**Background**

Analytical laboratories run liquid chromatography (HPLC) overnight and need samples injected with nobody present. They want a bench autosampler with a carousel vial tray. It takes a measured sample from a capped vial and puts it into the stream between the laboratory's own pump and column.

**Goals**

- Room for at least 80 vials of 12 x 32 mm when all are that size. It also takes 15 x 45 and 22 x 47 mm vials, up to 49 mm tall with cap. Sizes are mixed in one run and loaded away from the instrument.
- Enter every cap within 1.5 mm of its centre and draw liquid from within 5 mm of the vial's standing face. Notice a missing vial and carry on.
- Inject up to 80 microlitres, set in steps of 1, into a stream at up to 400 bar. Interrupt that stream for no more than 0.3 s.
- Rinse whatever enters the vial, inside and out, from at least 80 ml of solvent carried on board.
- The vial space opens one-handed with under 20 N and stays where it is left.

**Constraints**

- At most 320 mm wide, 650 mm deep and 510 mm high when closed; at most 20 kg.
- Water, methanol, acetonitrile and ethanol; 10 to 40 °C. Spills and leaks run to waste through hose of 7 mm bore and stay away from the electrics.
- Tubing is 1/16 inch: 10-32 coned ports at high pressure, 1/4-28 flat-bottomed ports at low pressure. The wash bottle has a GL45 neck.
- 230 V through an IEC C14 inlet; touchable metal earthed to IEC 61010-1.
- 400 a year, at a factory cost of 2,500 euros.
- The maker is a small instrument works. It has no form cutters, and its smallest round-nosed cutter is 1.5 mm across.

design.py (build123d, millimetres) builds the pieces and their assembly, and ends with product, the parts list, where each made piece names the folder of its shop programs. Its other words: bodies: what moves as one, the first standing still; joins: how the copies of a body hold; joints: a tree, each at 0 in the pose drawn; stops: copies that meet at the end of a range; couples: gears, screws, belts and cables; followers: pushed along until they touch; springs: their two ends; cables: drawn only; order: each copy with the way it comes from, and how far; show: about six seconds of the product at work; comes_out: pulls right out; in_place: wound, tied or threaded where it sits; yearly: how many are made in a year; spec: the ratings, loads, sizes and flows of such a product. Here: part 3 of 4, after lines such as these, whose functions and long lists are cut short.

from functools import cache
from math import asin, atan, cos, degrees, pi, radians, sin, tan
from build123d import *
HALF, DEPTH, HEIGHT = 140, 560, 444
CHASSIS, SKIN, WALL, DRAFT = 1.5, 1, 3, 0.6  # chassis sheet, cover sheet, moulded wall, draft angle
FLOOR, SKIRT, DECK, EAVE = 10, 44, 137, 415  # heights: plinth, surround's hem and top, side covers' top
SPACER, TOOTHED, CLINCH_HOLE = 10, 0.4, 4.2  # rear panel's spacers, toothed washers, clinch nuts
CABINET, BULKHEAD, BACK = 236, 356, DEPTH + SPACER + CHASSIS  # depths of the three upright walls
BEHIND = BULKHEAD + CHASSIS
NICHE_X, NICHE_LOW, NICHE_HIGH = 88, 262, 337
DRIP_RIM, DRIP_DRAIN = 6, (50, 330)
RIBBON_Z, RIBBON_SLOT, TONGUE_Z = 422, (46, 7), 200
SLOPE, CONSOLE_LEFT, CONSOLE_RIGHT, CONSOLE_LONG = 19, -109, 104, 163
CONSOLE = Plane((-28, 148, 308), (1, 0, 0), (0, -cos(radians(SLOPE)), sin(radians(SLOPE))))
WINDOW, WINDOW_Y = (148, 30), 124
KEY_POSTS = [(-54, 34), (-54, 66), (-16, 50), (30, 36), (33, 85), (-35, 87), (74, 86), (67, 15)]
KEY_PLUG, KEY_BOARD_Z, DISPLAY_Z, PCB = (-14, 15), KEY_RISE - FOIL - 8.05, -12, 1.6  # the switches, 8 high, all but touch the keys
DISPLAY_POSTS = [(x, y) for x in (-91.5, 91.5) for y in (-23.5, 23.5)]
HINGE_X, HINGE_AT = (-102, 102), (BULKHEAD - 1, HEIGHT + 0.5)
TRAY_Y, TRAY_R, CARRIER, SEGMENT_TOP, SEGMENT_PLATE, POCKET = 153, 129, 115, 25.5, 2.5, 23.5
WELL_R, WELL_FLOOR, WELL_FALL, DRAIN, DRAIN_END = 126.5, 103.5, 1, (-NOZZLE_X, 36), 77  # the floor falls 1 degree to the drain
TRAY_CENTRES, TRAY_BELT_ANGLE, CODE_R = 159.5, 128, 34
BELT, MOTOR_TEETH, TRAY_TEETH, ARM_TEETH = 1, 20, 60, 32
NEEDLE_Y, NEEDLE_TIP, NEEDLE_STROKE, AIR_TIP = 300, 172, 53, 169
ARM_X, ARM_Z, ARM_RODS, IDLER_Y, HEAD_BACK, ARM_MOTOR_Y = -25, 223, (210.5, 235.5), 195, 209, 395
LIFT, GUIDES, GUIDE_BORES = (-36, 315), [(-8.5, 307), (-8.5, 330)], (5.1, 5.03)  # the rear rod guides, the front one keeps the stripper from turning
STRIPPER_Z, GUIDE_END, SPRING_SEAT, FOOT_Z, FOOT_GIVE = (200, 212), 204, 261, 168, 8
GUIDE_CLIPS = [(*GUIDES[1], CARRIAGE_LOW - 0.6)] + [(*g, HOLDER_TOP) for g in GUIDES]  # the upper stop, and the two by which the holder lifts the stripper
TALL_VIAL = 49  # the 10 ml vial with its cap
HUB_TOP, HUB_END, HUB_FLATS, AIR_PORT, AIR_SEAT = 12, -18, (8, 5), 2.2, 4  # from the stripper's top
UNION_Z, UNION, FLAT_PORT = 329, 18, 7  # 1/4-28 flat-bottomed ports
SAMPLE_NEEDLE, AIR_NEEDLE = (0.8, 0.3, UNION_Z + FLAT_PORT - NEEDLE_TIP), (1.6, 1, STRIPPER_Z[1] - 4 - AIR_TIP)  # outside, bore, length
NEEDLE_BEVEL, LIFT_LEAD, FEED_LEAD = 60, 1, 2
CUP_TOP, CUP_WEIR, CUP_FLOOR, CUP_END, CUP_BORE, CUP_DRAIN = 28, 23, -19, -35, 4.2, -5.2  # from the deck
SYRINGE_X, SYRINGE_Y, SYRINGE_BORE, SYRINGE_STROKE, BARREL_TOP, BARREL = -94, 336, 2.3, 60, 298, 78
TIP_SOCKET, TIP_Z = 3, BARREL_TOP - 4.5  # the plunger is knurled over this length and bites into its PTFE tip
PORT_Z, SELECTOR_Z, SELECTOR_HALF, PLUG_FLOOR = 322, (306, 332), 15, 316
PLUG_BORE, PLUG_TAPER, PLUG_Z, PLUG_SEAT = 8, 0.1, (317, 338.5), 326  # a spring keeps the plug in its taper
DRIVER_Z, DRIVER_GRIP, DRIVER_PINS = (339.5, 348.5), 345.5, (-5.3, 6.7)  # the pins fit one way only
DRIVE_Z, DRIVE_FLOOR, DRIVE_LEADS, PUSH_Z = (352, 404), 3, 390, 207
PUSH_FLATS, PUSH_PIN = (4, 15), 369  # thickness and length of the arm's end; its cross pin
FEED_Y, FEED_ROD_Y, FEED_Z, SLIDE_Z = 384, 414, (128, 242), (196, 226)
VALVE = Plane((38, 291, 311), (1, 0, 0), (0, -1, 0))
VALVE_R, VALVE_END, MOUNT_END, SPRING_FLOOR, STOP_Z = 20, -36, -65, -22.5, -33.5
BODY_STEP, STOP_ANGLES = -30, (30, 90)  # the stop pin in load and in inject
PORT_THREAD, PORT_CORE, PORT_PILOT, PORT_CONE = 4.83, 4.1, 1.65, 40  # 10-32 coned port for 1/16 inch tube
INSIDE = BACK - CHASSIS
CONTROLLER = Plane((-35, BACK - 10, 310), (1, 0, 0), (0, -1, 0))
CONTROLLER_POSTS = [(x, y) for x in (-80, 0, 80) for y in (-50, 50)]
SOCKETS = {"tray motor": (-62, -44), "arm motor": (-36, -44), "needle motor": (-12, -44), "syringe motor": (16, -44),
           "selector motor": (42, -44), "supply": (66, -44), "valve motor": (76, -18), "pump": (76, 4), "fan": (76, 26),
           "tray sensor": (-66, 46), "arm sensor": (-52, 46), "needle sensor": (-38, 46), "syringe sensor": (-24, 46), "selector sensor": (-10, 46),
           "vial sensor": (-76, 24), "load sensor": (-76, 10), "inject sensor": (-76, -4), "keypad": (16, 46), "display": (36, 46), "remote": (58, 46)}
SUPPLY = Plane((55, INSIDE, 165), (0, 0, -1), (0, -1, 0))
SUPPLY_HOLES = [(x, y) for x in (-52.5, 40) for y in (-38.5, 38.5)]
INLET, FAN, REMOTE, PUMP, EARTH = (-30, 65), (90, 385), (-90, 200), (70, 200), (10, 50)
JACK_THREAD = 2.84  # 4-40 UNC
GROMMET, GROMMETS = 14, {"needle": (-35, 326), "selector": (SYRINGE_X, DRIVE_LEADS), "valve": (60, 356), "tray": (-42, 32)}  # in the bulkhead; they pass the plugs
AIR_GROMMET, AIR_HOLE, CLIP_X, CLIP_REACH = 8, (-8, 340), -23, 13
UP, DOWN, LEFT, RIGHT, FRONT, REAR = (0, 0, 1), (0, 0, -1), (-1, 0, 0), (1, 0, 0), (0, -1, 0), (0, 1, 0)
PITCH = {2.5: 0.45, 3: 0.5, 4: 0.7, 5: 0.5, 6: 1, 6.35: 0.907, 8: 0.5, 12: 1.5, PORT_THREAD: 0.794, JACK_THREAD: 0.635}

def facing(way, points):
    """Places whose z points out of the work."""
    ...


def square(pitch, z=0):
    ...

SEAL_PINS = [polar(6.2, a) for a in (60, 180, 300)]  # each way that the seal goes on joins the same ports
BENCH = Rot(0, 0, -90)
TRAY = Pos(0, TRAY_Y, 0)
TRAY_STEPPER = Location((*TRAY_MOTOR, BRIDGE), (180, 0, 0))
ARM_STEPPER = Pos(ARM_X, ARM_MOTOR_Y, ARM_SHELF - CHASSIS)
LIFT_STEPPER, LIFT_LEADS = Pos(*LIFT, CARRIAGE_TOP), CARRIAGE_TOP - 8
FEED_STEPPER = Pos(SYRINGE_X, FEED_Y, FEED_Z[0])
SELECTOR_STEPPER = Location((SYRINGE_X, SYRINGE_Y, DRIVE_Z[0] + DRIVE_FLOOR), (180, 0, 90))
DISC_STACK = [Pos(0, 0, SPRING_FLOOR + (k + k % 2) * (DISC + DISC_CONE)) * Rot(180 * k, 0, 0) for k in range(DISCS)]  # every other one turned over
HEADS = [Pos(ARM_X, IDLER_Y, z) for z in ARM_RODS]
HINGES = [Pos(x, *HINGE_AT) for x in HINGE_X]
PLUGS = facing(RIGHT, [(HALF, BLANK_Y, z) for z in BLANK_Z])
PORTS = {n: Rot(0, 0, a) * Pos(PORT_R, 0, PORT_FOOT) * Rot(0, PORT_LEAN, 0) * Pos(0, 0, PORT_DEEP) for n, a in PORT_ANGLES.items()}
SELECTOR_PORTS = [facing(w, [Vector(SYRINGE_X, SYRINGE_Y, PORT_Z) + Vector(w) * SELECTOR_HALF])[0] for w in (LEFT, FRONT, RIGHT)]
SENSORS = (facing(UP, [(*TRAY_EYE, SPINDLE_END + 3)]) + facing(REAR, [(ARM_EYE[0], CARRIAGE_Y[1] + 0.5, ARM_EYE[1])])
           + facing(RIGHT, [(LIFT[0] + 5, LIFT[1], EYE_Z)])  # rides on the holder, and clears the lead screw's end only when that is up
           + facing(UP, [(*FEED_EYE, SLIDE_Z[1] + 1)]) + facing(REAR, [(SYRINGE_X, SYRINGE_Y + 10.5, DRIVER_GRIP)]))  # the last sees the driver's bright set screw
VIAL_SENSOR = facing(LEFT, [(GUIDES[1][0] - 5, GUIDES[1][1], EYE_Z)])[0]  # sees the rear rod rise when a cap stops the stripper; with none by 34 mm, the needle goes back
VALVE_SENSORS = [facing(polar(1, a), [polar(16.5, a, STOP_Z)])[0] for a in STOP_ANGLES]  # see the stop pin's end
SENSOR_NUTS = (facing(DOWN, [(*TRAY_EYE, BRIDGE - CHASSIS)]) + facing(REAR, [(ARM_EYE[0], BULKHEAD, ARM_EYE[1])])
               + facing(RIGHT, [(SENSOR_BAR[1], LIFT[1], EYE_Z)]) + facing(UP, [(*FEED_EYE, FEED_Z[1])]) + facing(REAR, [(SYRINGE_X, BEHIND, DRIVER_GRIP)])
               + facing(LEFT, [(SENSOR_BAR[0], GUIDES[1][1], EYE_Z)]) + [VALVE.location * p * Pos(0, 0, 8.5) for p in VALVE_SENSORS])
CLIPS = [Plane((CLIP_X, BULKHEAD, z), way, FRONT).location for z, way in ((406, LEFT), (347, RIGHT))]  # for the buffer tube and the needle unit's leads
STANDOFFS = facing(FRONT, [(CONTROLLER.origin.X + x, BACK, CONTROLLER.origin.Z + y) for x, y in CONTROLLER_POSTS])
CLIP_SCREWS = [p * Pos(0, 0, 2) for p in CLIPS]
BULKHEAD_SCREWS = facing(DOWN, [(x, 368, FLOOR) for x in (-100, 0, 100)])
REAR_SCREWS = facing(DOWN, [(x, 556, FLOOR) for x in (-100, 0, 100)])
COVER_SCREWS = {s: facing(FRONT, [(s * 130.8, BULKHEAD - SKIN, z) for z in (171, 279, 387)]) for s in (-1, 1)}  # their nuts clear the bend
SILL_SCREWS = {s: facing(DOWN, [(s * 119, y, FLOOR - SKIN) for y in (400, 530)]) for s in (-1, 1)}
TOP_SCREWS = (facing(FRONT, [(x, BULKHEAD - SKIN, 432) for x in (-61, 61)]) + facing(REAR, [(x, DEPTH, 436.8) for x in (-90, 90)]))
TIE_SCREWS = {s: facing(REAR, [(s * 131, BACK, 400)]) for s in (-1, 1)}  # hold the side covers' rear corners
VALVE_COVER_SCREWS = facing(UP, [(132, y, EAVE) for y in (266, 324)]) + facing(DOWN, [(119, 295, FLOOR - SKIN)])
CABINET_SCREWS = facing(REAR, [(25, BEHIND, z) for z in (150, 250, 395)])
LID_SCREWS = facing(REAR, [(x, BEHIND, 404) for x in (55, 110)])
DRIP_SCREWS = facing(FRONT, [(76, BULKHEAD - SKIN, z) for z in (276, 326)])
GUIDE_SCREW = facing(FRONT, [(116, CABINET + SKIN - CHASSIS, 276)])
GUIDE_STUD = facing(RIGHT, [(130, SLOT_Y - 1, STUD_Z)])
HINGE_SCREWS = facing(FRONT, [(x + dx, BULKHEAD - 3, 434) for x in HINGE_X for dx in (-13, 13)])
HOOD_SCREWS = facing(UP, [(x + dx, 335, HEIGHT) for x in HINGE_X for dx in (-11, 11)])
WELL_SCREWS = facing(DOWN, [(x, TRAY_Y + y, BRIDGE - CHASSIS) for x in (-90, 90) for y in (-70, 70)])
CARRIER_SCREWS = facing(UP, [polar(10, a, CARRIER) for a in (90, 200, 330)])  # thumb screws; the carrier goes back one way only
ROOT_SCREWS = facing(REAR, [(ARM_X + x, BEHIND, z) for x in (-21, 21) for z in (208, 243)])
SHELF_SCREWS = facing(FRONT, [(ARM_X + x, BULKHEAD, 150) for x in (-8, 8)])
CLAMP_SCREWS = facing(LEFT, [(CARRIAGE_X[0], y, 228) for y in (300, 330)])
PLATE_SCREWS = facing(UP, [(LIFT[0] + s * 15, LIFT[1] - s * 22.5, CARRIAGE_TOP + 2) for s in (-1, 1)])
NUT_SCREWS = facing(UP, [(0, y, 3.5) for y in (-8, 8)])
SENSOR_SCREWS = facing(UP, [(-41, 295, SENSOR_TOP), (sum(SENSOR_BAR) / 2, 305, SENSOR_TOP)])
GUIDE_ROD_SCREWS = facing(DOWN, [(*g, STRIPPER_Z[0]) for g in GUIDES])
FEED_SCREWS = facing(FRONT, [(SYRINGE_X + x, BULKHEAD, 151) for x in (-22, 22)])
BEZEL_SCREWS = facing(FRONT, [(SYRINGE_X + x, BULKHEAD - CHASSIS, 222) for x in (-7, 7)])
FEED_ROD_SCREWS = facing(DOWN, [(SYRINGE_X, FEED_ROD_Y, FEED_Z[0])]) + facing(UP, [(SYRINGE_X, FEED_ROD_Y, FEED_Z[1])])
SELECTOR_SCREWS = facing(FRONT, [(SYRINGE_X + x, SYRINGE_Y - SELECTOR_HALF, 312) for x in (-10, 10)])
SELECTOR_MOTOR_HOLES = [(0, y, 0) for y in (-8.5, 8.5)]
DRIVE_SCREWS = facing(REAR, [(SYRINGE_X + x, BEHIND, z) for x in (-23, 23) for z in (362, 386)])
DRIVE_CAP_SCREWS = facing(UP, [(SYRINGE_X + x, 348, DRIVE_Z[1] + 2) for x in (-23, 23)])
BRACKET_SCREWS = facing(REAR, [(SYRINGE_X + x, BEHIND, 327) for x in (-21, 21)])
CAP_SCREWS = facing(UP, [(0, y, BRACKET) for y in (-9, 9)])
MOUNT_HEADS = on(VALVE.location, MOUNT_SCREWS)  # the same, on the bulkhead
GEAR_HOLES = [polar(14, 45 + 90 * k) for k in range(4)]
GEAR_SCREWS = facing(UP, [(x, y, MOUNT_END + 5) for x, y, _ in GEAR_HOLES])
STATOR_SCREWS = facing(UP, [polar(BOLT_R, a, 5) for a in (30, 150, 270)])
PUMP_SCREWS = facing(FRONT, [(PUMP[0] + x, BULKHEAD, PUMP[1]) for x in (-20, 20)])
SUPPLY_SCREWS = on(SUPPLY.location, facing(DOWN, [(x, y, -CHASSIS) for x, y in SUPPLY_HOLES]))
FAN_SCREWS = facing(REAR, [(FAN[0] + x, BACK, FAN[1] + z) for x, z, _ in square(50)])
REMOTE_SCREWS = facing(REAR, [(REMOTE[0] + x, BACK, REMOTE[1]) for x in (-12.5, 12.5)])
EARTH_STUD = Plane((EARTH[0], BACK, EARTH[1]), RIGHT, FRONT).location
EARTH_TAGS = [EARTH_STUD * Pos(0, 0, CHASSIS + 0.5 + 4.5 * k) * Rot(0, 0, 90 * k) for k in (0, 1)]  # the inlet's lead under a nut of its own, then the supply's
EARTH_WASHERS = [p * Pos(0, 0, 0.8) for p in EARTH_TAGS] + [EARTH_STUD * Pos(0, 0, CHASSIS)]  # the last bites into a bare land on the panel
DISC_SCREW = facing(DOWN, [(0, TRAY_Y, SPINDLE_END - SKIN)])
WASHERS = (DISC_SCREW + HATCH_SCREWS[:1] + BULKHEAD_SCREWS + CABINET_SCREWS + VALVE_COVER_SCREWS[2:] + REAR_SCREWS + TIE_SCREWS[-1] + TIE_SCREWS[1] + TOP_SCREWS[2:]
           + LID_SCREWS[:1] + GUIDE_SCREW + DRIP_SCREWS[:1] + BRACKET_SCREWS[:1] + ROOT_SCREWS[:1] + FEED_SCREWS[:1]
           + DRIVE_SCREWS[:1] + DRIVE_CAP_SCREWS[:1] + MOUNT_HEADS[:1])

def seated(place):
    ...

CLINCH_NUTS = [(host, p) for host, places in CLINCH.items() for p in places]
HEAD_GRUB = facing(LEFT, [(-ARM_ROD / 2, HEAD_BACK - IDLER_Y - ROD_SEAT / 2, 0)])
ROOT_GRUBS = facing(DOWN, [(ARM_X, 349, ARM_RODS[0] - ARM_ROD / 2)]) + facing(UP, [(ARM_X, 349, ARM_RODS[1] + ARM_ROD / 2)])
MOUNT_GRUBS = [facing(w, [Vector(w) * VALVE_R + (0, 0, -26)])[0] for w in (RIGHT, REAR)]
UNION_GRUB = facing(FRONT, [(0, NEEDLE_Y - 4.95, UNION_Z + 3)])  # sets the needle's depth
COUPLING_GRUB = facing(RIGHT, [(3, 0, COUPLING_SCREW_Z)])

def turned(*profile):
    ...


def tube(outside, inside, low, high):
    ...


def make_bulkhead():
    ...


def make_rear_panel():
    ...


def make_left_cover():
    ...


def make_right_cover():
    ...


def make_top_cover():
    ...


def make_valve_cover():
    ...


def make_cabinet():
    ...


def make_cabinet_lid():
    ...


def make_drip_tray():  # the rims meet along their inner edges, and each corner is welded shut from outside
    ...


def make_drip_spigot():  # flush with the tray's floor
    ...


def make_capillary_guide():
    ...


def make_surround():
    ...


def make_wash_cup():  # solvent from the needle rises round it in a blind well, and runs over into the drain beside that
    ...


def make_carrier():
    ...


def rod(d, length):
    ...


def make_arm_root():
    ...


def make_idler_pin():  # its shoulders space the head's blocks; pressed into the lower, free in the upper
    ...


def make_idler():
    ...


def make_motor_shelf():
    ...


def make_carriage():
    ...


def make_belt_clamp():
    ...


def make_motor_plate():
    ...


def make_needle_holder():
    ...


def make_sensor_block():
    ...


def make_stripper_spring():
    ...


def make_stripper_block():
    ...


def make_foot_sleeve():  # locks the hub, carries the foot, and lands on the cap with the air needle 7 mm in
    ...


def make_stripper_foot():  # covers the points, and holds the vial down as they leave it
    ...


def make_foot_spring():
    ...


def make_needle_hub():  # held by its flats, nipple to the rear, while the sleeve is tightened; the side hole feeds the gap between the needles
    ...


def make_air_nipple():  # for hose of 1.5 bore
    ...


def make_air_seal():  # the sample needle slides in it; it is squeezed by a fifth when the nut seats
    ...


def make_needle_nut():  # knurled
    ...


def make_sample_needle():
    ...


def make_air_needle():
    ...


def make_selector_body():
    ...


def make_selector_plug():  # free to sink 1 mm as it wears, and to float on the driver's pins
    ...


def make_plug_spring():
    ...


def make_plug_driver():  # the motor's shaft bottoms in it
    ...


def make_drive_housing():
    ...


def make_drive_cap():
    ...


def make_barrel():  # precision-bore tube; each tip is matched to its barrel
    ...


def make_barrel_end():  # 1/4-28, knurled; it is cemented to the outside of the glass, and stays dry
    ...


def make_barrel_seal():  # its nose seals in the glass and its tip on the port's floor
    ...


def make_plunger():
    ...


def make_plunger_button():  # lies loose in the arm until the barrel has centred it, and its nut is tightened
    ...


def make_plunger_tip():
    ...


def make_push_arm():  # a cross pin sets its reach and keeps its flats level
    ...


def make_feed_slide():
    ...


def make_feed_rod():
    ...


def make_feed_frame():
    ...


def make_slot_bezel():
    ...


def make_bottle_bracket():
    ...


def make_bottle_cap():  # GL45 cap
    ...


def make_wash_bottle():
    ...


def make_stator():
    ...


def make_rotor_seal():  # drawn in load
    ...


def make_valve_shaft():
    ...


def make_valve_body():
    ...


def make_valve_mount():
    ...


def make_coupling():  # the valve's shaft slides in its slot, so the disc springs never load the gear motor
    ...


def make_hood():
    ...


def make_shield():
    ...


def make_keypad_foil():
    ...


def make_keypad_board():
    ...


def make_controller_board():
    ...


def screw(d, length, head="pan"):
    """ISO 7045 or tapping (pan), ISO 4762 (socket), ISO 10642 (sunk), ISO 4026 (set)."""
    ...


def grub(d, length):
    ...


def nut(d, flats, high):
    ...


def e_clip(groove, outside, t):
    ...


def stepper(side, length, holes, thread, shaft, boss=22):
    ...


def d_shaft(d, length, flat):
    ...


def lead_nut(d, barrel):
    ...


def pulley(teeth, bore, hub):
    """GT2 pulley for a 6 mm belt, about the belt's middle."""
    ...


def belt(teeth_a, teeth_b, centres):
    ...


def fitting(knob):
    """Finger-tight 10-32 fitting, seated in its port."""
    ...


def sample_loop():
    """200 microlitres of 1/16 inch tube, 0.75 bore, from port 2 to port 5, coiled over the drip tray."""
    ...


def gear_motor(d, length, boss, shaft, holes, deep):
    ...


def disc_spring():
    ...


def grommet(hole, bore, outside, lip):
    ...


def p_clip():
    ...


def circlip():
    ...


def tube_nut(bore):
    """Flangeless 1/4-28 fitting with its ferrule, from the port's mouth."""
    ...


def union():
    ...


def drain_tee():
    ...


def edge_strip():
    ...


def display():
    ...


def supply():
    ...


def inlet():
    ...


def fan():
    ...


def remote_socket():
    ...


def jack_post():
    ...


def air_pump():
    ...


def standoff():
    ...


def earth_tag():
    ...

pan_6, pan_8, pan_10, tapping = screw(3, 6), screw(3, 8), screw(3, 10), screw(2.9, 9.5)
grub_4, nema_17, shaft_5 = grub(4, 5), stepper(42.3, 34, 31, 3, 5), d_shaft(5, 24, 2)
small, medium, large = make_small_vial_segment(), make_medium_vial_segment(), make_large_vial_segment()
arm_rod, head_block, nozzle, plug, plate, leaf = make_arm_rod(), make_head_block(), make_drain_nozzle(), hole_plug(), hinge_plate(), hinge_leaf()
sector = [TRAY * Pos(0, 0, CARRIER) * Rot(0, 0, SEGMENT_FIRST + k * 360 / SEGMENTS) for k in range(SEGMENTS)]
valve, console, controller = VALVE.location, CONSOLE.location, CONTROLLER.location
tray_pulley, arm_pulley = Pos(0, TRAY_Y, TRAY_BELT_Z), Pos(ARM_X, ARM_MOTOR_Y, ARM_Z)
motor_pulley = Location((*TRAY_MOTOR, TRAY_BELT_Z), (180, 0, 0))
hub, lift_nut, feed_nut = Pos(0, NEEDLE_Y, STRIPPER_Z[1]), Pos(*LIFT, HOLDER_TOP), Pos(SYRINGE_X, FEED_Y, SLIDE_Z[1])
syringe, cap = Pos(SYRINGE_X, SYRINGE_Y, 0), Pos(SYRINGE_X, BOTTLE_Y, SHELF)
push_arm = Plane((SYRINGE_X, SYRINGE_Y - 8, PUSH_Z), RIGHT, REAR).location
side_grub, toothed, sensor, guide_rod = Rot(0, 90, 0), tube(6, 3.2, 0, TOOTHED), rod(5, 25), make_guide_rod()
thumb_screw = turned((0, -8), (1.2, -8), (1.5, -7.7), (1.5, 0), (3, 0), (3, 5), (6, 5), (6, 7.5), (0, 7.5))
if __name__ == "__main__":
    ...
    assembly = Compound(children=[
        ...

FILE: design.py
        *[BENCH * TRAY_STEPPER * Pos(p) * screw(3, 5) for p in square(31, CHASSIS)],  # Motor screw
        BENCH * motor_pulley * pulley(MOTOR_TEETH, 5, 15),  # Motor pulley-1
        BENCH * motor_pulley * Pos(2, 0, -8) * side_grub * grub_4,  # Pulley set screw-2
        BENCH * tray_pulley * Rot(0, 0, TRAY_BELT_ANGLE) * belt(TRAY_TEETH, MOTOR_TEETH, TRAY_CENTRES),  # Tray belt-1
        *[BENCH * p * sensor for p in SENSORS],  # Home sensor
        BENCH * VIAL_SENSOR * sensor,  # Vial sensor-1
        *[BENCH * valve * p * sensor for p in VALVE_SENSORS],  # Valve sensor
        *[BENCH * p * nut(5, 8, 2.5) for p in SENSOR_NUTS],  # Sensor nut
        BENCH * make_surround(),  # Surround-1
        *[BENCH * p * tapping for p in WELL_SCREWS],  # Surround screw
        BENCH * Pos(0, NEEDLE_Y, DECK) * make_wash_cup(),  # Wash cup-1
        BENCH * Pos(0, NEEDLE_Y, DECK - 9.4) * circlip(),  # Cup clip-1
        BENCH * Pos(0, NEEDLE_Y, DECK + CUP_END) * drain_tee(),  # Drain tee-1
        BENCH * Pos(*DRAIN, DRAIN_END + 2) * tube(10, 8.6, 0, 5),  # Hose clip-1
        BENCH * TRAY * make_carrier(),  # Carrier-1
        *[BENCH * TRAY * p * thumb_screw for p in CARRIER_SCREWS],  # Carrier screw
        *[BENCH * sector[k] * small for k in (4, 5, 6, 7)],  # Small vial segment
        *[BENCH * sector[k] * medium for k in (1, 2)],  # Medium vial segment
        *[BENCH * sector[k] * large for k in (0, 3)],  # Large vial segment
        BENCH * make_bulkhead(),  # Bulkhead-1
        *[BENCH * seated(p) * pan_6 for p in BULKHEAD_SCREWS],  # Bulkhead screw
        *[BENCH * p * grommet(GROMMET, 10, 17, 1.5) for p in facing(FRONT, [(x, BULKHEAD, z) for x, z in GROMMETS.values()])],  # Grommet
        BENCH * facing(FRONT, [(AIR_HOLE[0], BULKHEAD, AIR_HOLE[1])])[0] * grommet(AIR_GROMMET, 5, 12, 1.8),  # Air grommet-1
        *[BENCH * p * p_clip() for p in CLIPS],  # Tube clip
        *[BENCH * p * pan_6 for p in CLIP_SCREWS],  # Clip screw
        BENCH * Pos(0, BULKHEAD, RIBBON_Z - RIBBON_SLOT[1] / 2) * edge_strip(),  # Edge strip-1
        BENCH * make_arm_root(),  # Arm root-1
        *[BENCH * seated(p) * pan_8 for p in ROOT_SCREWS],  # Root screw
        *[BENCH * p * arm_rod for p in facing(FRONT, [(ARM_X, BULKHEAD, z) for z in ARM_RODS])],  # Arm rod
        *[BENCH * p * grub_4 for p in ROOT_GRUBS + [h * HEAD_GRUB[0] for h in HEADS]],  # Rod set screw
        *[BENCH * p * head_block for p in HEADS],  # Head block
        BENCH * Pos(ARM_X, IDLER_Y, ARM_Z) * make_idler(),  # Idler-1
        BENCH * Pos(ARM_X, IDLER_Y, ARM_Z) * make_idler_pin(),  # Idler pin-1
        BENCH * make_motor_shelf(),  # Motor shelf-1
        *[BENCH * p * pan_6 for p in SHELF_SCREWS],  # Shelf screw
        BENCH * ARM_STEPPER * nema_17,  # Stepper-2
        BENCH * ARM_STEPPER * shaft_5,  # Stepper shaft-2
        *[BENCH * ARM_STEPPER * Pos(p) * screw(3, 5) for p in square(31, CHASSIS)],  # Motor screw
        BENCH * arm_pulley * pulley(ARM_TEETH, 5, 16),  # Arm pulley-1
        BENCH * arm_pulley * Pos(2, 0, -8) * side_grub * grub_4,  # Pulley set screw-3
        BENCH * arm_pulley * Rot(0, 0, -90) * belt(ARM_TEETH, ARM_TEETH, ARM_MOTOR_Y - IDLER_Y),  # Arm belt-1
        BENCH * make_carriage(),  # Carriage-1
        BENCH * make_belt_clamp(),  # Belt clamp-1
        *[BENCH * p * screw(3, 30) for p in CLAMP_SCREWS],  # Clamp screw
        BENCH * LIFT_STEPPER * stepper(35.2, 20, 26, 3, 5),  # Needle stepper-1
        BENCH * LIFT_STEPPER * d_shaft(5, 80, 0),  # Needle lead screw-1
        BENCH * lift_nut * lead_nut(5, 8),  # Needle lead nut-1
        BENCH * make_motor_plate(),  # Motor plate-1
        *[BENCH * LIFT_STEPPER * Pos(p) * screw(3, 5) for p in square(26, 2)],  # Motor screw
        *[BENCH * p * pan_8 for p in PLATE_SCREWS],  # Plate screw
        BENCH * make_needle_holder(),  # Needle holder-1
        *[BENCH * n * p * pan_10 for n in (lift_nut, feed_nut) for p in NUT_SCREWS],  # Nut screw
        BENCH * make_sensor_block(),  # Sensor block-1
        *[BENCH * p * screw(3, 20) for p in SENSOR_SCREWS],  # Sensor block screw
        BENCH * Pos(0, NEEDLE_Y, UNION_Z) * union(),  # Needle union-1
        BENCH * UNION_GRUB[0] * grub(4, 6),  # Depth screw-1
        BENCH * facing(DOWN, [(0, NEEDLE_Y, UNION_Z)])[0] * tube_nut(SAMPLE_NEEDLE[0]),  # Needle connector-1
        BENCH * Pos(0, NEEDLE_Y, NEEDLE_TIP) * make_sample_needle(),  # Sample needle-1
        *[BENCH * Pos(*g, GUIDE_END) * guide_rod for g in GUIDES],  # Guide rod
        *[BENCH * p * pan_10 for p in GUIDE_ROD_SCREWS],  # Guide rod screw
        *[BENCH * Pos(p) * e_clip(3.2, 7, 0.6) for p in GUIDE_CLIPS],  # Rod clip
        BENCH * Pos(*GUIDES[0], STRIPPER_Z[1]) * make_stripper_spring(),  # Stripper spring-1
        BENCH * make_stripper_block(),  # Stripper block-1
        BENCH * Pos(0, NEEDLE_Y, FOOT_Z + FOOT_GIVE) * make_foot_sleeve(),  # Foot sleeve-1
        BENCH * Pos(0, NEEDLE_Y, FOOT_Z) * make_stripper_foot(),  # Stripper foot-1
        BENCH * Pos(0, NEEDLE_Y, FOOT_Z + 2) * make_foot_spring(),  # Foot spring-1
        BENCH * hub * make_needle_hub(),  # Needle hub-1
        BENCH * hub * facing(REAR, [(0, 1.5, AIR_PORT)])[0] * make_air_nipple(),  # Air nipple-1
        BENCH * hub * Pos(0, 0, AIR_SEAT) * make_air_seal(),  # Air seal-1
        BENCH * hub * Pos(0, 0, AIR_SEAT + 0.8) * make_needle_nut(),  # Needle nut-1
        BENCH * Pos(0, NEEDLE_Y, AIR_TIP) * make_air_needle(),  # Air needle-1
        BENCH * make_feed_frame(),  # Feed frame-1
        *[BENCH * seated(p) * pan_6 for p in FEED_SCREWS + BEZEL_SCREWS],  # Feed frame screw
        BENCH * make_slot_bezel(),  # Slot bezel-1
        BENCH * FEED_STEPPER * stepper(42.3, 40, 31, 3, 8),  # Syringe stepper-1
        BENCH * FEED_STEPPER * d_shaft(8, 100, 0),  # Syringe lead screw-1
        BENCH * feed_nut * lead_nut(8, 10.2),  # Syringe lead nut-1
        *[BENCH * FEED_STEPPER * Pos(p) * screw(3, 5) for p in square(31, CHASSIS)],  # Motor screw
        BENCH * make_feed_slide(),  # Feed slide-1
        BENCH * Pos(SYRINGE_X, FEED_ROD_Y, FEED_Z[0] + CHASSIS) * make_feed_rod(),  # Feed rod-1
        *[BENCH * p * pan_6 for p in FEED_ROD_SCREWS],  # Feed rod screw
        BENCH * push_arm * make_push_arm(),  # Push arm-1
        BENCH * Pos(SYRINGE_X - 10, PUSH_PIN, PUSH_Z) * side_grub * rod(3, 20),  # Arm pin-1
        BENCH * syringe * Pos(0, 0, PUSH_Z + PUSH_FLATS[0] / 2) * make_plunger_button(),  # Plunger button-1
        BENCH * syringe * Pos(0, 0, PUSH_Z - PUSH_FLATS[0] / 2) * Rot(180, 0, 0) * turned((1.5, 0), (3, 0), (3, 3.9), (6, 3.9), (6, 6.9), (1.5, 6.9)),  # Plunger nut-1
        BENCH * syringe * Pos(0, 0, PUSH_Z + PUSH_FLATS[0] / 2 + 1) * make_plunger(),  # Plunger-1
        BENCH * syringe * Pos(0, 0, TIP_Z) * make_plunger_tip(),  # Plunger tip-1
        BENCH * syringe * Pos(0, 0, BARREL_TOP) * make_barrel_seal(),  # Barrel seal-1
        BENCH * syringe * Pos(0, 0, BARREL_TOP) * make_barrel(),  # Barrel-1
        BENCH * syringe * Pos(0, 0, BARREL_TOP) * make_barrel_end(),  # Barrel end-1
        BENCH * make_selector_body(),  # Selector body-1
        *[BENCH * p * tube(7, 3.2, 0, 0.5) for p in SELECTOR_SCREWS],  # Selector washer
        *[BENCH * p * Pos(0, 0, 0.5) * screw(3, 40, "socket") for p in SELECTOR_SCREWS],  # Selector screw
        BENCH * syringe * make_selector_plug(),  # Selector plug-1
        BENCH * syringe * Pos(0, 0, PLUG_SEAT) * make_plug_spring(),  # Plug spring-1
        BENCH * syringe * make_plug_driver(),  # Plug driver-1
        *[BENCH * syringe * Pos(x, 0, DRIVER_Z[0] - 4) * rod(2, 10) for x in DRIVER_PINS],  # Driver pin
        BENCH * syringe * Pos(0, -1.5, DRIVER_GRIP) * Rot(90, 0, 0) * grub(3, 8),  # Plug set screw-1
        *[BENCH * p * tube_nut(1.6) for p in SELECTOR_PORTS + [Pos(0, NEEDLE_Y, UNION_Z + UNION)]],  # Tube nut
        BENCH * make_drive_housing(),  # Drive housing-1
        *[BENCH * seated(p) * pan_8 for p in DRIVE_SCREWS + DRIVE_CAP_SCREWS],  # Drive screw
        BENCH * make_drive_cap(),  # Drive cap-1
        BENCH * SELECTOR_STEPPER * gear_motor(25, 41, 7, 4, SELECTOR_MOTOR_HOLES, 4),  # Selector stepper-1
        BENCH * SELECTOR_STEPPER * d_shaft(4, 12, 1.5),  # Selector stepper shaft-1
        *[BENCH * SELECTOR_STEPPER * Pos(p) * Pos(0, 0, DRIVE_FLOOR) * pan_6 for p in SELECTOR_MOTOR_HOLES],  # Selector motor screw
        BENCH * make_bottle_bracket(),  # Bottle bracket-1
        *[BENCH * seated(p) * pan_6 for p in BRACKET_SCREWS],  # Bracket screw
        BENCH * cap * make_bottle_cap(),  # Bottle cap-1
        *[BENCH * cap * p * tapping for p in CAP_SCREWS],  # Cap screw
        BENCH * cap * Pos(0, 0, -3) * make_wash_bottle(),  # Wash bottle-1
        BENCH * valve * make_valve_mount(),  # Valve mount-1
        *[BENCH * seated(p) * pan_8 for p in MOUNT_HEADS],  # Mount screw
        BENCH * valve * Pos(0, 0, MOUNT_END) * gear_motor(36, 96.5, 22, 8, GEAR_HOLES, 7),  # Valve motor-1
        BENCH * valve * Pos(0, 0, MOUNT_END) * d_shaft(8, 20, 3),  # Valve motor shaft-1
        *[BENCH * valve * p * screw(3, 10, "socket") for p in GEAR_SCREWS],  # Valve motor screw
        BENCH * valve * make_coupling(),  # Coupling-1
        *[BENCH * valve * p * grub_4 for p in COUPLING_GRUB + MOUNT_GRUBS],  # Valve set screw
        BENCH * valve * make_valve_body(),  # Valve body-1
        *[BENCH * valve * p * disc_spring() for p in DISC_STACK],  # Disc spring
        BENCH * valve * Pos(0, 0, -17) * tube(24, 11, 0, 6),  # Thrust bearing cage-1
        BENCH * valve * Pos(0, 0, -11) * tube(23.8, 10, 0, 3),  # Thrust bearing washer-1
        BENCH * valve * make_valve_shaft(),  # Valve shaft-1
        *[BENCH * valve * Pos(x, y, -7) * rod(2, 6) for x, y, _ in SEAL_PINS],  # Seal pin
        BENCH * valve * Rot(0, 0, STOP_ANGLES[0]) * Pos(-4, 0, STOP_Z) * side_grub * rod(3, 20),  # Stop pin-1
        BENCH * valve * make_rotor_seal(),  # Rotor seal-1
        BENCH * valve * make_stator(),  # Stator-1
        *[BENCH * valve * p * screw(4, 12, "socket") for p in STATOR_SCREWS],  # Stator screw
        *[BENCH * valve * PORTS[n] * fitting(9.5) for n in (2, 5)],  # Loop fitting
        BENCH * valve * PORTS[3] * fitting(12),  # Buffer fitting-1
        BENCH * valve * PORTS[4] * fitting(10.5),  # Needle fitting-1
        BENCH * valve * sample_loop(),  # Sample loop-1
        BENCH * facing(REAR, [(PUMP[0], BEHIND, PUMP[1])])[0] * Rot(0, 0, 90) * air_pump(),  # Air pump-1
        *[BENCH * p * pan_6 for p in PUMP_SCREWS],  # Pump screw
        BENCH * make_left_cover(),  # Left cover-1
        BENCH * make_right_cover(),  # Right cover-1
        *[BENCH * p * pan_6 for s in (-1, 1) for p in COVER_SCREWS[s] + SILL_SCREWS[s]],  # Cover screw
        BENCH * make_cabinet(),  # Cabinet-1
        BENCH * make_cabinet_lid(),  # Cabinet lid-1
        *[BENCH * seated(p) * pan_6 for p in CABINET_SCREWS + LID_SCREWS],  # Cabinet screw
        BENCH * make_drip_tray(),  # Drip tray-1
        BENCH * Pos(*DRIP_DRAIN, NICHE_LOW) * make_drip_spigot(),  # Drip spigot-1
        *[BENCH * seated(p) * pan_6 for p in DRIP_SCREWS],  # Drip tray screw
        BENCH * make_valve_cover(),  # Valve cover-1
        *[BENCH * seated(p) * pan_6 for p in VALVE_COVER_SCREWS],  # Valve cover screw
        *[BENCH * p * plug for p in PLUGS],  # Blanking plug
        BENCH * make_capillary_guide(),  # Capillary guide-1
        BENCH * seated(GUIDE_SCREW[0]) * pan_6,  # Guide screw-1
        BENCH * GUIDE_STUD[0] * screw(3, 6, "socket"),  # Guide stud-1
        BENCH * make_rear_panel(),  # Rear panel-1
        *[BENCH * seated(p) * pan_6 for p in REAR_SCREWS],  # Rear panel screw
        *[BENCH * TIE_SCREWS[s][0] * Pos(0, 0, DEPTH - BACK) * tube(6, 3.2, 0, SPACER) for s in (-1, 1)],  # Spacer
        *[BENCH * seated(TIE_SCREWS[s][0]) * screw(3, 16) for s in (-1, 1)],  # Tie screw
        *[BENCH * p * standoff() for p in STANDOFFS],  # Standoff
        BENCH * controller * make_controller_board(),  # Controller board-1
        *[BENCH * controller * Pos(x, y, PCB) * pan_6 for x, y in CONTROLLER_POSTS],  # Board screw
        BENCH * SUPPLY.location * supply(),  # Power supply-1
        *[BENCH * p * screw(3, 4) for p in SUPPLY_SCREWS],  # Supply screw
        BENCH * Plane((INLET[0], BACK, INLET[1]), LEFT, REAR).location * inlet(),  # Mains inlet-1
        BENCH * Plane((FAN[0], INSIDE, FAN[1]), RIGHT, FRONT).location * fan(),  # Fan-1
        *[BENCH * p * screw(4.8, 13) for p in FAN_SCREWS],  # Fan screw
        BENCH * Plane((REMOTE[0], INSIDE, REMOTE[1]), RIGHT, REAR).location * remote_socket(),  # Remote socket-1
        *[BENCH * p * jack_post() for p in REMOTE_SCREWS],  # Jack post
        BENCH * EARTH_STUD * rod(4, 12),  # Earth stud-1
        *[BENCH * p * earth_tag() for p in EARTH_TAGS],  # Earth tag
        *[BENCH * p * tube(8, 4.3, 0, 0.5) for p in EARTH_WASHERS],  # Earth washer
        *[BENCH * p * Pos(0, 0, 1.3) * nut(4, 7, 3.2) for p in EARTH_TAGS],  # Earth nut
        BENCH * make_top_cover(),  # Top cover-1
        *[BENCH * seated(p) * pan_6 for p in TOP_SCREWS],  # Top cover screw
        *[BENCH * p * plate for p in HINGES],  # Hinge plate
        *[BENCH * p * leaf for p in HINGES],  # Hinge leaf
        *[BENCH * p * pan_6 for p in HINGE_SCREWS],  # Hinge screw
        BENCH * console * make_hood(),  # Hood-1
        *[BENCH * p * screw(3, 8, "sunk") for p in HOOD_SCREWS],  # Hood screw
        BENCH * make_shield(),  # Shield-1
        BENCH * console * make_keypad_foil(),  # Keypad foil-1
        BENCH * console * Pos(0, 0, KEY_BOARD_Z - PCB) * make_keypad_board(),  # Keypad board-1

        *[BENCH * console * Pos(x, y, KEY_BOARD_Z - PCB) * Rot(180, 0, 0) * screw(2.2, 6.5) for x, y in KEY_POSTS],  # Keypad screw
        BENCH * console * Pos(0, WINDOW_Y, DISPLAY_Z) * display(),  # Display-1
        *[BENCH * console * Pos(x, y + WINDOW_Y, DISPLAY_Z - PCB) * Rot(180, 0, 0) * tapping for x, y in DISPLAY_POSTS],  # Display screw
    ])


def copies(name, *numbers):
    """Name-1 to Name-n for one number, else the numbers given."""
    return [f"{name}-{k}" for k in (range(1, numbers[0] + 1) if len(numbers) == 1 else numbers)]


def one(*names):
    return [f"{name}-1" for name in names]


def bench(v):
    x, y, z = v
    return [y, -x, z]


def moves(*steps):
    return {"path": [bench(s) for s in steps]}


def put(names, way=None, travel=40):
    step = {"put": [names] if isinstance(names, str) else names}
    return step | {"from": bench(way), "travel": travel} if way else step


def group(name, *steps):
    return {"group": name, "steps": list(steps)}


def clinched(host):
    """The steps that start a sheet piece and press its nuts in."""
    ways = {}
    for k, (name, p) in enumerate(CLINCH_NUTS, 1):
        if name == host:
            ways.setdefault(tuple(round(c) for c in Plane(p).z_dir), []).append(f"Clinch nut-{k}")
    return [put(f"{host}-1"), *[put(nuts, way, 5) for way, nuts in ways.items()]]


def washers(screws):
    return [f"Toothed washer-{WASHERS.index(p) + 1}" for p in screws]


def made(material, finish, *names, **more):
    return {name: {"folder": name.lower().replace(" ", "_"), "material": material, "finish": finish, **more} for name in names}


def standard(size, *names, **more):
    return {name: {"bought": size, **more} for name in names}


def unit(name, sold_as, material, finish, grams, threads=(), **more):
    return {name: {"bought": sold_as, "material": material, "finish": finish, "grams": grams, "threads": list(threads), **more}}


def thread(d, start, end, male=False, pitch=None):
    return {"male": male, "d": d, "pitch": pitch or PITCH[d], "from": start, "to": end}


def motor(name, shaft_name, sold_as, grams, holes, d, shaft_grams=5, shaft_threads=()):
    tapped = [thread(d, p, (p[0], p[1], -4.5)) for p in square(holes)]
    return unit(name, sold_as, "laminated steel", "black paint", grams, tapped) | unit(shaft_name, sold_as, "stainless steel 304", "steel", shaft_grams, shaft_threads)


def hinge(name, body, at, axis, on_body="frame", **more):
    return {"name": name, "type": "hinge", "on": on_body, "moves": body, "at": bench(at), "axis": bench(axis), **more}


def slide(name, body, at, axis, span, on_body="frame", **more):
    return {"name": name, "type": "slide", "on": on_body, "moves": body, "at": bench(at), "axis": bench(axis), "range": span, **more}


def cable(d, finish, *points):
    """Points are (place, direction) on the frame, or (place, direction, body)."""
    return {"d": d, "finish": finish, "through": [[p[2] if len(p) > 2 else "frame", bench(p[0]), bench(p[1])] for p in points]}


def socket(name):
    return CONTROLLER.from_local_coords((*SOCKETS[name], PCB + 7)), REAR


def in_port(n, height):
    return (VALVE.location * PORTS[n] * Pos(0, 0, height)).position


def port_end(n):
    return in_port(n, 15), in_port(n, 0) - in_port(n, 1)


def through(name, aside=0, above=0):
    x, z = GROMMETS[name]
    return (x + aside, BULKHEAD + 1, z + above), REAR


def in_clip(k, way):
    return (CLIPS[k] * Pos(0, CLIP_REACH, 4.2)).position, way


def slack(rise, fall, z):
    """An upright loop of lead, a half circle above z, that pays out the strokes of carriage and needle."""
    a, b = Vector(*rise, z), Vector(*fall, z)
    return (a, UP), ((a + b) / 2 + (0, 0, (b - a).length / 2), (b - a).normalized()), (b, DOWN)


def valve_lead(k):
    place = Plane(VALVE.location * VALVE_SENSORS[k] * Pos(0, 0, 25))
    return place.origin, place.z_dir


def earth_lead(k, way):
    return (EARTH_TAGS[k] * Pos(12, 0, 0.8)).position, way


def terminal(k):
    return SUPPLY.from_local_coords((56, -40.75 + 9.5 * k, 19.5)), REAR


LIGHT, DARK, BLACK, WHITE, TUBING, WIRE = "#d5d6d3 paint", "#59616f paint", "#1b1b1e anodised", "white plastic", "#cfe0f5 plastic", "black plastic"
ALUMINIUM, STEEL, STAINLESS, ACETAL = "aluminium 6061-T6", "steel DC01", "stainless steel 316", "acetal (POM)"
BUMP = CONSOLE.from_local_coords((0, CONSOLE_LONG, 0))
HOOD_OPEN = round(180 - degrees(atan((BUMP.Z - HINGE_AT[1]) / (HINGE_AT[0] - BUMP.Y)) - asin(0.5 / (HINGE_AT[0] - BUMP.Y))), 1)  # it lies on the top cover
STRIPPER_GIVE = NEEDLE_STROKE - (FOOT_Z + FOOT_GIVE - (CARRIER + SEGMENT_TOP - POCKET + TALL_VIAL))
PULLEY_THREAD = [thread(4, (2, 0, -8), (10, 0, -8))]
PORT_FITTING = [thread(PORT_THREAD, (0, 0, -4), (0, 0, 3), True)]
LIFT_TURNS, FEED_TURNS, SEGMENT_LIFT = NEEDLE_STROKE * 360 / LIFT_LEAD, SYRINGE_STROKE * 360 / FEED_LEAD, 30
TUBE_NUT, SENSOR_THREAD = [thread(6.35, (0, 0, -5), (0, 0, 3), True)], [thread(5, (0, 0, 0), (0, 0, 25), True)]
PHOTO_SENSOR = "photoelectric sensor M5 x 25, 24 V, NPN"
SELECTOR_MOTOR = "geared stepper motor 25 mm, 78:1, 0.6 N m, 0.4 A, 4 mm shaft with flat"
VALVE_MOTOR = "dc gear motor 24 V 24 W, planetary, 36 mm, 60 rpm, 3 N m"

product = {
    "name": "HPLC autosampler with carousel vial tray",
    "yearly": 400,
    "pieces": {
        **made(STEEL, DARK, "Plinth", "Bulkhead", "Rear panel", "Bottle bracket"),
        **made(STEEL, LIGHT, "Left cover", "Right cover", "Top cover", "Valve cover", "Cabinet", "Cabinet lid"),
        **made(STEEL, "zinc steel", "Bridge", "Motor shelf", "Feed frame"),
        **made("stainless steel 304", "stainless steel", "Drip tray", "Capillary guide", "Slot bezel", "Code disc", "Arm rod", "Guide rod", "Drip spigot", "Feed rod"),
        **made("stainless steel 303", "stainless steel", "Spindle", "Idler pin", "Stripper foot", "Push arm", "Valve shaft", "Valve body", "Coupling"),
        **made(STAINLESS, "stainless steel", "Stator", "Sample needle", "Air needle", "Plunger"),
        **made(STAINLESS, "stainless steel", "Needle hub", threads=[thread(8, (0, 0, HUB_END), (0, 0, HUB_END + 7.5), True), thread(5, (0, 0, HUB_TOP), (0, 0, AIR_SEAT + 1.2))]),
        **made(STAINLESS, "stainless steel", "Barrel end", threads=[thread(6.35, (0, 0, 8.5), (0, 0, 13.8), True)]),
        **made("spring steel", "zinc steel", "Stripper spring"),
        **made("aluminium 5052-H32", BLACK, "Carrier", "Motor plate", "Drive cap"),
        **made(ALUMINIUM, BLACK, "Arm root", "Head block", "Valve mount"),
        **made(ALUMINIUM, "aluminium", "Bearing housing", "Drive housing"),
        **made("ABS", "#d5d6d3 plastic", "Hood"),
        **made("PP", "#d5d6d3 plastic", "Surround"),
        **made("PP", "#221e24 plastic", "Small vial segment", "Medium vial segment", "Large vial segment"),
        **made("PP", "#2458e0 plastic", "Bottle cap", threads=[thread(45, (0, 0, -25), (0, 0, -4), pitch=4)]),
        **made("borosilicate glass 3.3", "clear", "Wash bottle", threads=[thread(45, (0, 0, -21), (0, 0, -1), True, 4)]),
        **made("borosilicate glass 3.3", "clear", "Barrel"),
        **made("acrylic", "#2c3644 clear", "Shield"),
        **made("PET", "#e4e0d6 plastic", "Keypad foil"),
        **made(ACETAL, WHITE, "Carriage", "Belt clamp", "Stripper block", "Feed slide", "Idler"),
        **made(ACETAL, WHITE, "Needle holder"),
        **made(ACETAL, "black plastic", "Drain nozzle", threads=[thread(8, (0, 0, -8), (0, 0, -1.5), True, 1.25)]),
        **made("PEEK", "black plastic", "Needle nut", threads=[thread(5, (0, 0, 1.2), (0, 0, HUB_TOP - AIR_SEAT - 2.3), True)]),
        **made("PEEK", "#c8b08c plastic", "Rotor seal"),
        **made("PEEK", "#c8b08c plastic", "Selector body", threads=[thread(6.35, (SYRINGE_X, SYRINGE_Y, SELECTOR_Z[0]), (SYRINGE_X, SYRINGE_Y, SELECTOR_Z[0] + 5.5))]),
        **made("PTFE", WHITE, "Plunger tip", "Wash cup", "Selector plug"),
        **made("silicone", "#b5482c rubber", "Air seal"),
        **made("FR4", "green plastic", "Controller board", "Keypad board"),
        **made(STAINLESS, "stainless steel", "Air nipple"),
        **made("PTFE", WHITE, "Barrel seal"),
        **made("stainless steel 303", "stainless steel", "Foot sleeve", threads=[thread(8, (0, 0, 16.5), (0, 0, 24))]),
        **made("stainless steel 303", "stainless steel", "Plunger button", threads=[thread(3, (0, 0, -11), (0, 0, -2), True)]),
        **made("stainless steel 304", "stainless steel", "Foot spring", "Plug spring"),
        **made(ACETAL, "black plastic", "Sensor block"),
        **made(ALUMINIUM, BLACK, "Plug driver"),
        **made(STEEL, DARK, "Hatch"),
        **standard("ISO7045 M3x6", "Bridge screw", "Housing screw", "Disc screw", "Bulkhead screw", "Shelf screw", "Feed frame screw", "Feed rod screw",
                   "Bracket screw", "Pump screw", "Cover screw", "Cabinet screw", "Drip tray screw", "Valve cover screw", "Guide screw",
                   "Rear panel screw", "Board screw", "Selector motor screw", "Top cover screw", "Hinge screw", "Hatch screw", "Clip screw"),
        **standard("ISO7045 M3x8", "Root screw", "Plate screw", "Drive screw", "Mount screw"),
        **standard("ISO7045 M3x10", "Nut screw", "Guide rod screw"),
        **standard("ISO7045 M3x5", "Motor screw"),
        **standard("ISO7045 M3x4", "Supply screw"),
        **standard("ISO7045 M3x20", "Sensor block screw"),
        **standard("ISO7045 M3x30", "Clamp screw"),
        **standard("ISO7045 M3x16", "Tie screw"),
        **standard("ISO4762 M3x40", "Selector screw"),
        **standard("ISO7045 M4x10", "Foot screw"),
        **standard("ISO4762 M3x10", "Valve motor screw"),
        **standard("ISO4762 M3x6", "Guide stud"),
        **standard("ISO4762 M4x12", "Stator screw", finish="black steel"),
        **standard("ISO10642 M3x8", "Hood screw"),
        **standard("ISO4026 M4x5", "Pulley set screw", "Rod set screw", "Valve set screw"),
        **standard("ISO4026 M4x6", "Depth screw"),
        **standard("DIN466 M3", "Plunger nut"),
        **standard("ISO4026 M3x8", "Plug set screw", finish="zinc steel"),
        **standard("TAPPING 2.9x9.5", "Surround screw", "Cap screw", "Display screw"),
        **standard("TAPPING 2.2x6.5", "Keypad screw"),
        **standard("TAPPING 4.8x13", "Fan screw"),
        **standard("CLINCH M3", "Clinch nut"),
        **standard("STUD M4x12", "Earth stud"),
        **standard("ISO7089 M3", "Selector washer"),
        **standard("ISO4032 M4", "Foot nut", "Earth nut"),
        **standard("ISO4035 M8", "Nozzle nut"),
        **standard("ISO4035 M5x0.5", "Sensor nut"),
        **standard("BEARING 608", "Bearing outer ring", "Bearing inner ring"),
        **standard("DIN137 M8", "Preload washer"),
        **standard("DIN6799 6", "Spindle clip", flexible=True),
        **unit("Cup clip", "shaft circlip DIN 471 18 x 1.2, groove 17 x 1.3", "stainless spring steel", "steel", 1.1, flexible=True),
        **standard("DIN6799 3.2", "Rod clip", flexible=True),
        **standard("ISO2338 3x20", "Arm pin"),
        **unit("Driver pin", "hardened dowel pin 2 m6 x 10, steel, ISO 8734", "hardened steel", "steel", 0.25),
        **unit("Carrier screw", "knurled thumb screw M3 x 8, with collar, head 12 x 7.5", "stainless steel 303", "steel", 3.6, [thread(3, (0, 0, -8), (0, 0, 0), True)]),
        **unit("Drain tee", "hose tee, one leg M12 x 1.5 male, two barbs for 5 mm bore", "PP", WHITE, 2, [thread(12, (0, 0, 0), (0, 0, 8), True)]),
        **unit("Hose clip", "spring band hose clip 8 mm", "stainless spring steel", "steel", 0.8),
        **unit("Tube clip", "nylon P-clip 6 mm, 11 wide, M3", "pa66", WHITE, 0.6),
        **unit("Seal pin", "hardened dowel pin 2 m6 x 6, steel, ISO 8734", "hardened steel", "steel", 0.15),
        **unit("Stop pin", "hardened dowel pin 3 m6 x 20, steel, ISO 8734", "hardened steel", "steel", 1.1),
        **unit("Toothed washer", "serrated lock washer DIN 6798 A, M3", "zinc steel", "zinc steel", 0.05),
        **unit("Earth washer", "serrated lock washer DIN 6798 A, M4", "zinc steel", "zinc steel", 0.1),
        **unit("Spacer", "aluminium round spacer M3 x 10, plain, outside 6", "aluminium", "aluminium", 0.6),
        **unit("Jack post", "D-sub jack post 4-40 UNC", "brass", "nickel", 0.8, [thread(JACK_THREAD, (0, 0, -6.4), (0, 0, 0), True)]),
        **unit("Grommet", "rubber grommet for a 14 mm hole, 14 x 10, 1.5 mm panel", "rubber", "black rubber", 1, flexible=True),
        **unit("Air grommet", "rubber grommet for an 8 mm hole, 8 x 5, 1.5 mm panel", "rubber", "black rubber", 0.5, flexible=True),
        **unit("Edge strip", "clip-on edge protector for 1.5 mm sheet, 40 long", "pa66", WHITE, 0.3, flexible=True),
        **standard("STANDOFF M3x10", "Standoff"),
        **motor("Stepper", "Stepper shaft", "hybrid stepper motor NEMA 17, 34 long, 0.26 N m, 1 A, 5 mm shaft with flat", 220, 31, 3),
        **unit("Selector stepper", SELECTOR_MOTOR, "steel and zinc", "steel", 85, [thread(3, p, (*p[:2], -4)) for p in SELECTOR_MOTOR_HOLES]),
        **unit("Selector stepper shaft", SELECTOR_MOTOR, "stainless steel 304", "steel", 2),
        **motor("Needle stepper", "Needle lead screw", "lead screw stepper motor 14 x 20, Tr5 x 1, 80 long, 80 N", 100, 26, 3, 14, [thread(5, (0, 0, 3), (0, 0, 80), True, LIFT_LEAD)]),
        **motor("Syringe stepper", "Syringe lead screw", "lead screw stepper motor 17 x 40, Tr8 x 2, 100 long, 200 N", 280, 31, 3, 44, [thread(8, (0, 0, 3), (0, 0, 100), True, FEED_LEAD)]),
        **unit("Needle lead nut", "flanged lead screw nut Tr5 x 1", "brass", "brass", 12, [thread(5, (0, 0, 3.5), (0, 0, -11.5), pitch=LIFT_LEAD)]),
        **unit("Syringe lead nut", "flanged lead screw nut Tr8 x 2", "brass", "brass", 14, [thread(8, (0, 0, 3.5), (0, 0, -11.5), pitch=FEED_LEAD)]),
        **unit("Valve motor", VALVE_MOTOR, "steel and zinc", "steel", 397, [thread(3, p, (*p[:2], -7)) for p in GEAR_HOLES]),
        **unit("Valve motor shaft", VALVE_MOTOR, "steel C45", "steel", 11),
        **unit("Tray pulley", "GT2 belt pulley, 60 teeth, bore 8, one set screw", "aluminium 6061", "aluminium", 31, PULLEY_THREAD),
        **unit("Motor pulley", "GT2 belt pulley, 20 teeth, bore 5, one set screw", "aluminium 6061", "aluminium", 6, PULLEY_THREAD),
        **unit("Arm pulley", "GT2 belt pulley, 32 teeth, bore 5, one set screw", "aluminium 6061", "aluminium", 12, PULLEY_THREAD),
        **unit("Tray belt", "timing belt round-tooth 2 mm, 6 wide, endless, 400 long, 200 teeth", "rubber", "black rubber", 3, flexible=True),
        **unit("Arm belt", "timing belt round-tooth 2 mm, 6 wide, 464 long, ends butted in the clamp", "rubber", "#e8452a rubber", 4, flexible=True),
        **unit("Disc spring", "disc spring 20 x 10.2 x 1.25, 1.75 high when free, 2480 N as drawn", "spring steel 51CrV4", "black steel", 2.3),
        **unit("Thrust bearing cage", "axial ball bearing 10 x 24 x 9", "stainless steel 440C", "steel", 12),  # with its standing washer
        **unit("Thrust bearing washer", "axial ball bearing 10 x 24 x 9", "stainless steel 440C", "steel", 8),
        **unit("Loop fitting", "finger-tight fitting 10-32 with locking ferrule, 1/16 inch tube, 480 bar", "PEEK", "#c8b08c plastic", 1, PORT_FITTING),
        **unit("Buffer fitting", "finger-tight fitting 10-32, 1/16 inch tube, blue knob", "PEEK", "#5cb4ec plastic", 1, PORT_FITTING),
        **unit("Needle fitting", "finger-tight fitting 10-32, 1/16 inch tube, black knob", "PEEK", "black plastic", 1, PORT_FITTING),
        **unit("Tube nut", "flangeless fitting 1/4-28, 1/16 inch tube", "PEEK", "#c8b08c plastic", 1, TUBE_NUT),
        **unit("Needle connector", "flangeless fitting 1/4-28, 1/32 inch tube", "PEEK", "black plastic", 1, TUBE_NUT),
        **unit("Needle union", "union 1/4-28, flat-bottomed, bore 0.25", "PEEK", "black plastic", 1.5, [thread(6.35, (0, 0, z), (0, 0, z + 5.5)) for z in (0, UNION - 5.5)]),
        **unit("Sample loop", "sample loop 200 microlitres, 1/16 inch tube", STAINLESS, "stainless steel", 5.5, flexible=True),
        **unit("Home sensor", PHOTO_SENSOR, "stainless steel 304", "steel", 5, SENSOR_THREAD),
        **unit("Vial sensor", PHOTO_SENSOR, "stainless steel 304", "steel", 5, SENSOR_THREAD),
        **unit("Valve sensor", "inductive sensor M5 x 25, range 0.8 mm, 24 V, NPN", "stainless steel 304", "steel", 5, SENSOR_THREAD),
        **unit("Air pump", "diaphragm air pump 24 V 3 W", "PP", "black plastic", 65, [thread(3, (x, 0, 0), (x, 0, 6)) for x in (-20, 20)]),
        **unit("Power supply", "enclosed power supply 24 V 108 W, 4.5 A, 129 x 97 x 30", "aluminium", "aluminium", 340, [thread(3, (x, y, 0), (x, y, 3.5)) for x, y in SUPPLY_HOLES]),
        **unit("Mains inlet", "snap-in mains inlet IEC C14 with two-pole switch and fuse T2A, 250 V", "pa6", "black plastic", 28),
        **unit("Fan", "fan 60 x 25, 24 V 2 W, 38 m3/h", "pbt, glass-filled", "black plastic", 64),
        **unit("Remote socket", "D-sub socket DE-9, solder cups", "zinc steel", "zinc steel", 8, [thread(JACK_THREAD, (x, 0, 0), (x, 0, -4)) for x in (-12.5, 12.5)]),
        **unit("Earth tag", "ring terminal M4", "copper", "tin", 0.5),
        **unit("Display", "LCD module 40 x 4 with I2C backpack, 190 x 54, 5 V", "FR4 and glass", "#b9b98a plastic", 110),
        **unit("Hinge plate", "concealed torque hinge 38 x 13, 1 N m", "zinc", "nickel", 14),
        **unit("Hinge leaf", "concealed torque hinge 38 x 13, 1 N m", "zinc", "nickel", 20, [thread(3, (x, -20, -3.5), (x, -20, -7.5)) for x in (-11, 11)]),
        **unit("Blanking plug", "hole plug 41 mm, flat head 46", "pa66", "#38363c plastic", 4),
        **unit("Foot", "rubber foot 20 x 10, screw hole M4, 9 kg", "rubber", "black rubber", 3),
    },
    "bodies": {
        "frame": one("Plinth"),
        "hood": one("Hood", "Shield", "Keypad foil", "Keypad board", "Display") + copies("Hinge leaf", 2) + copies("Hood screw", 4)
        + copies("Keypad screw", 8) + copies("Display screw", 4),
        "tray": one("Spindle", "Preload washer", "Spindle clip", "Tray pulley", "Pulley set screw", "Code disc", "Disc screw", "Carrier") + washers(DISC_SCREW)
        + copies("Bearing inner ring", 2) + copies("Carrier screw", 3) + copies("Small vial segment", 1, 2, 4) + copies("Medium vial segment", 2) + copies("Large vial segment", 2),
        "front segment": ["Small vial segment-3"],
        "tray motor": one("Stepper shaft", "Motor pulley") + ["Pulley set screw-2"],
        "arm motor": ["Stepper shaft-2", "Arm pulley-1", "Pulley set screw-3"],
        "idler": one("Idler"),
        "carriage": one("Carriage", "Belt clamp", "Needle stepper", "Motor plate") + copies("Clamp screw", 2) + copies("Plate screw", 2) + copies("Motor screw", 9, 10, 11, 12),
        "needle screw": one("Needle lead screw"),
        "holder": one("Needle holder", "Needle lead nut", "Sensor block", "Vial sensor", "Needle union", "Depth screw", "Needle connector", "Sample needle")
        + ["Home sensor-3", "Tube nut-4"] + copies("Sensor nut", 3, 6) + copies("Nut screw", 2) + copies("Sensor block screw", 2),
        "stripper": one("Stripper block", "Stripper spring", "Needle hub", "Air nipple", "Air seal", "Needle nut", "Air needle", "Foot sleeve")
        + copies("Guide rod", 2) + copies("Guide rod screw", 2) + copies("Rod clip", 3),
        "foot": one("Stripper foot", "Foot spring"),
        "syringe screw": one("Syringe lead screw"),
        "plunger": one("Feed slide", "Syringe lead nut", "Push arm", "Arm pin", "Plunger button", "Plunger nut", "Plunger", "Plunger tip") + copies("Nut screw", 3, 4),
        "selector": one("Selector plug", "Plug spring", "Plug driver", "Plug set screw", "Selector stepper shaft") + copies("Driver pin", 2),
        "rotor": one("Valve motor shaft", "Coupling", "Valve shaft", "Thrust bearing washer", "Stop pin", "Rotor seal", "Valve set screw") + copies("Seal pin", 3),
        "bottle": one("Wash bottle"),
    },
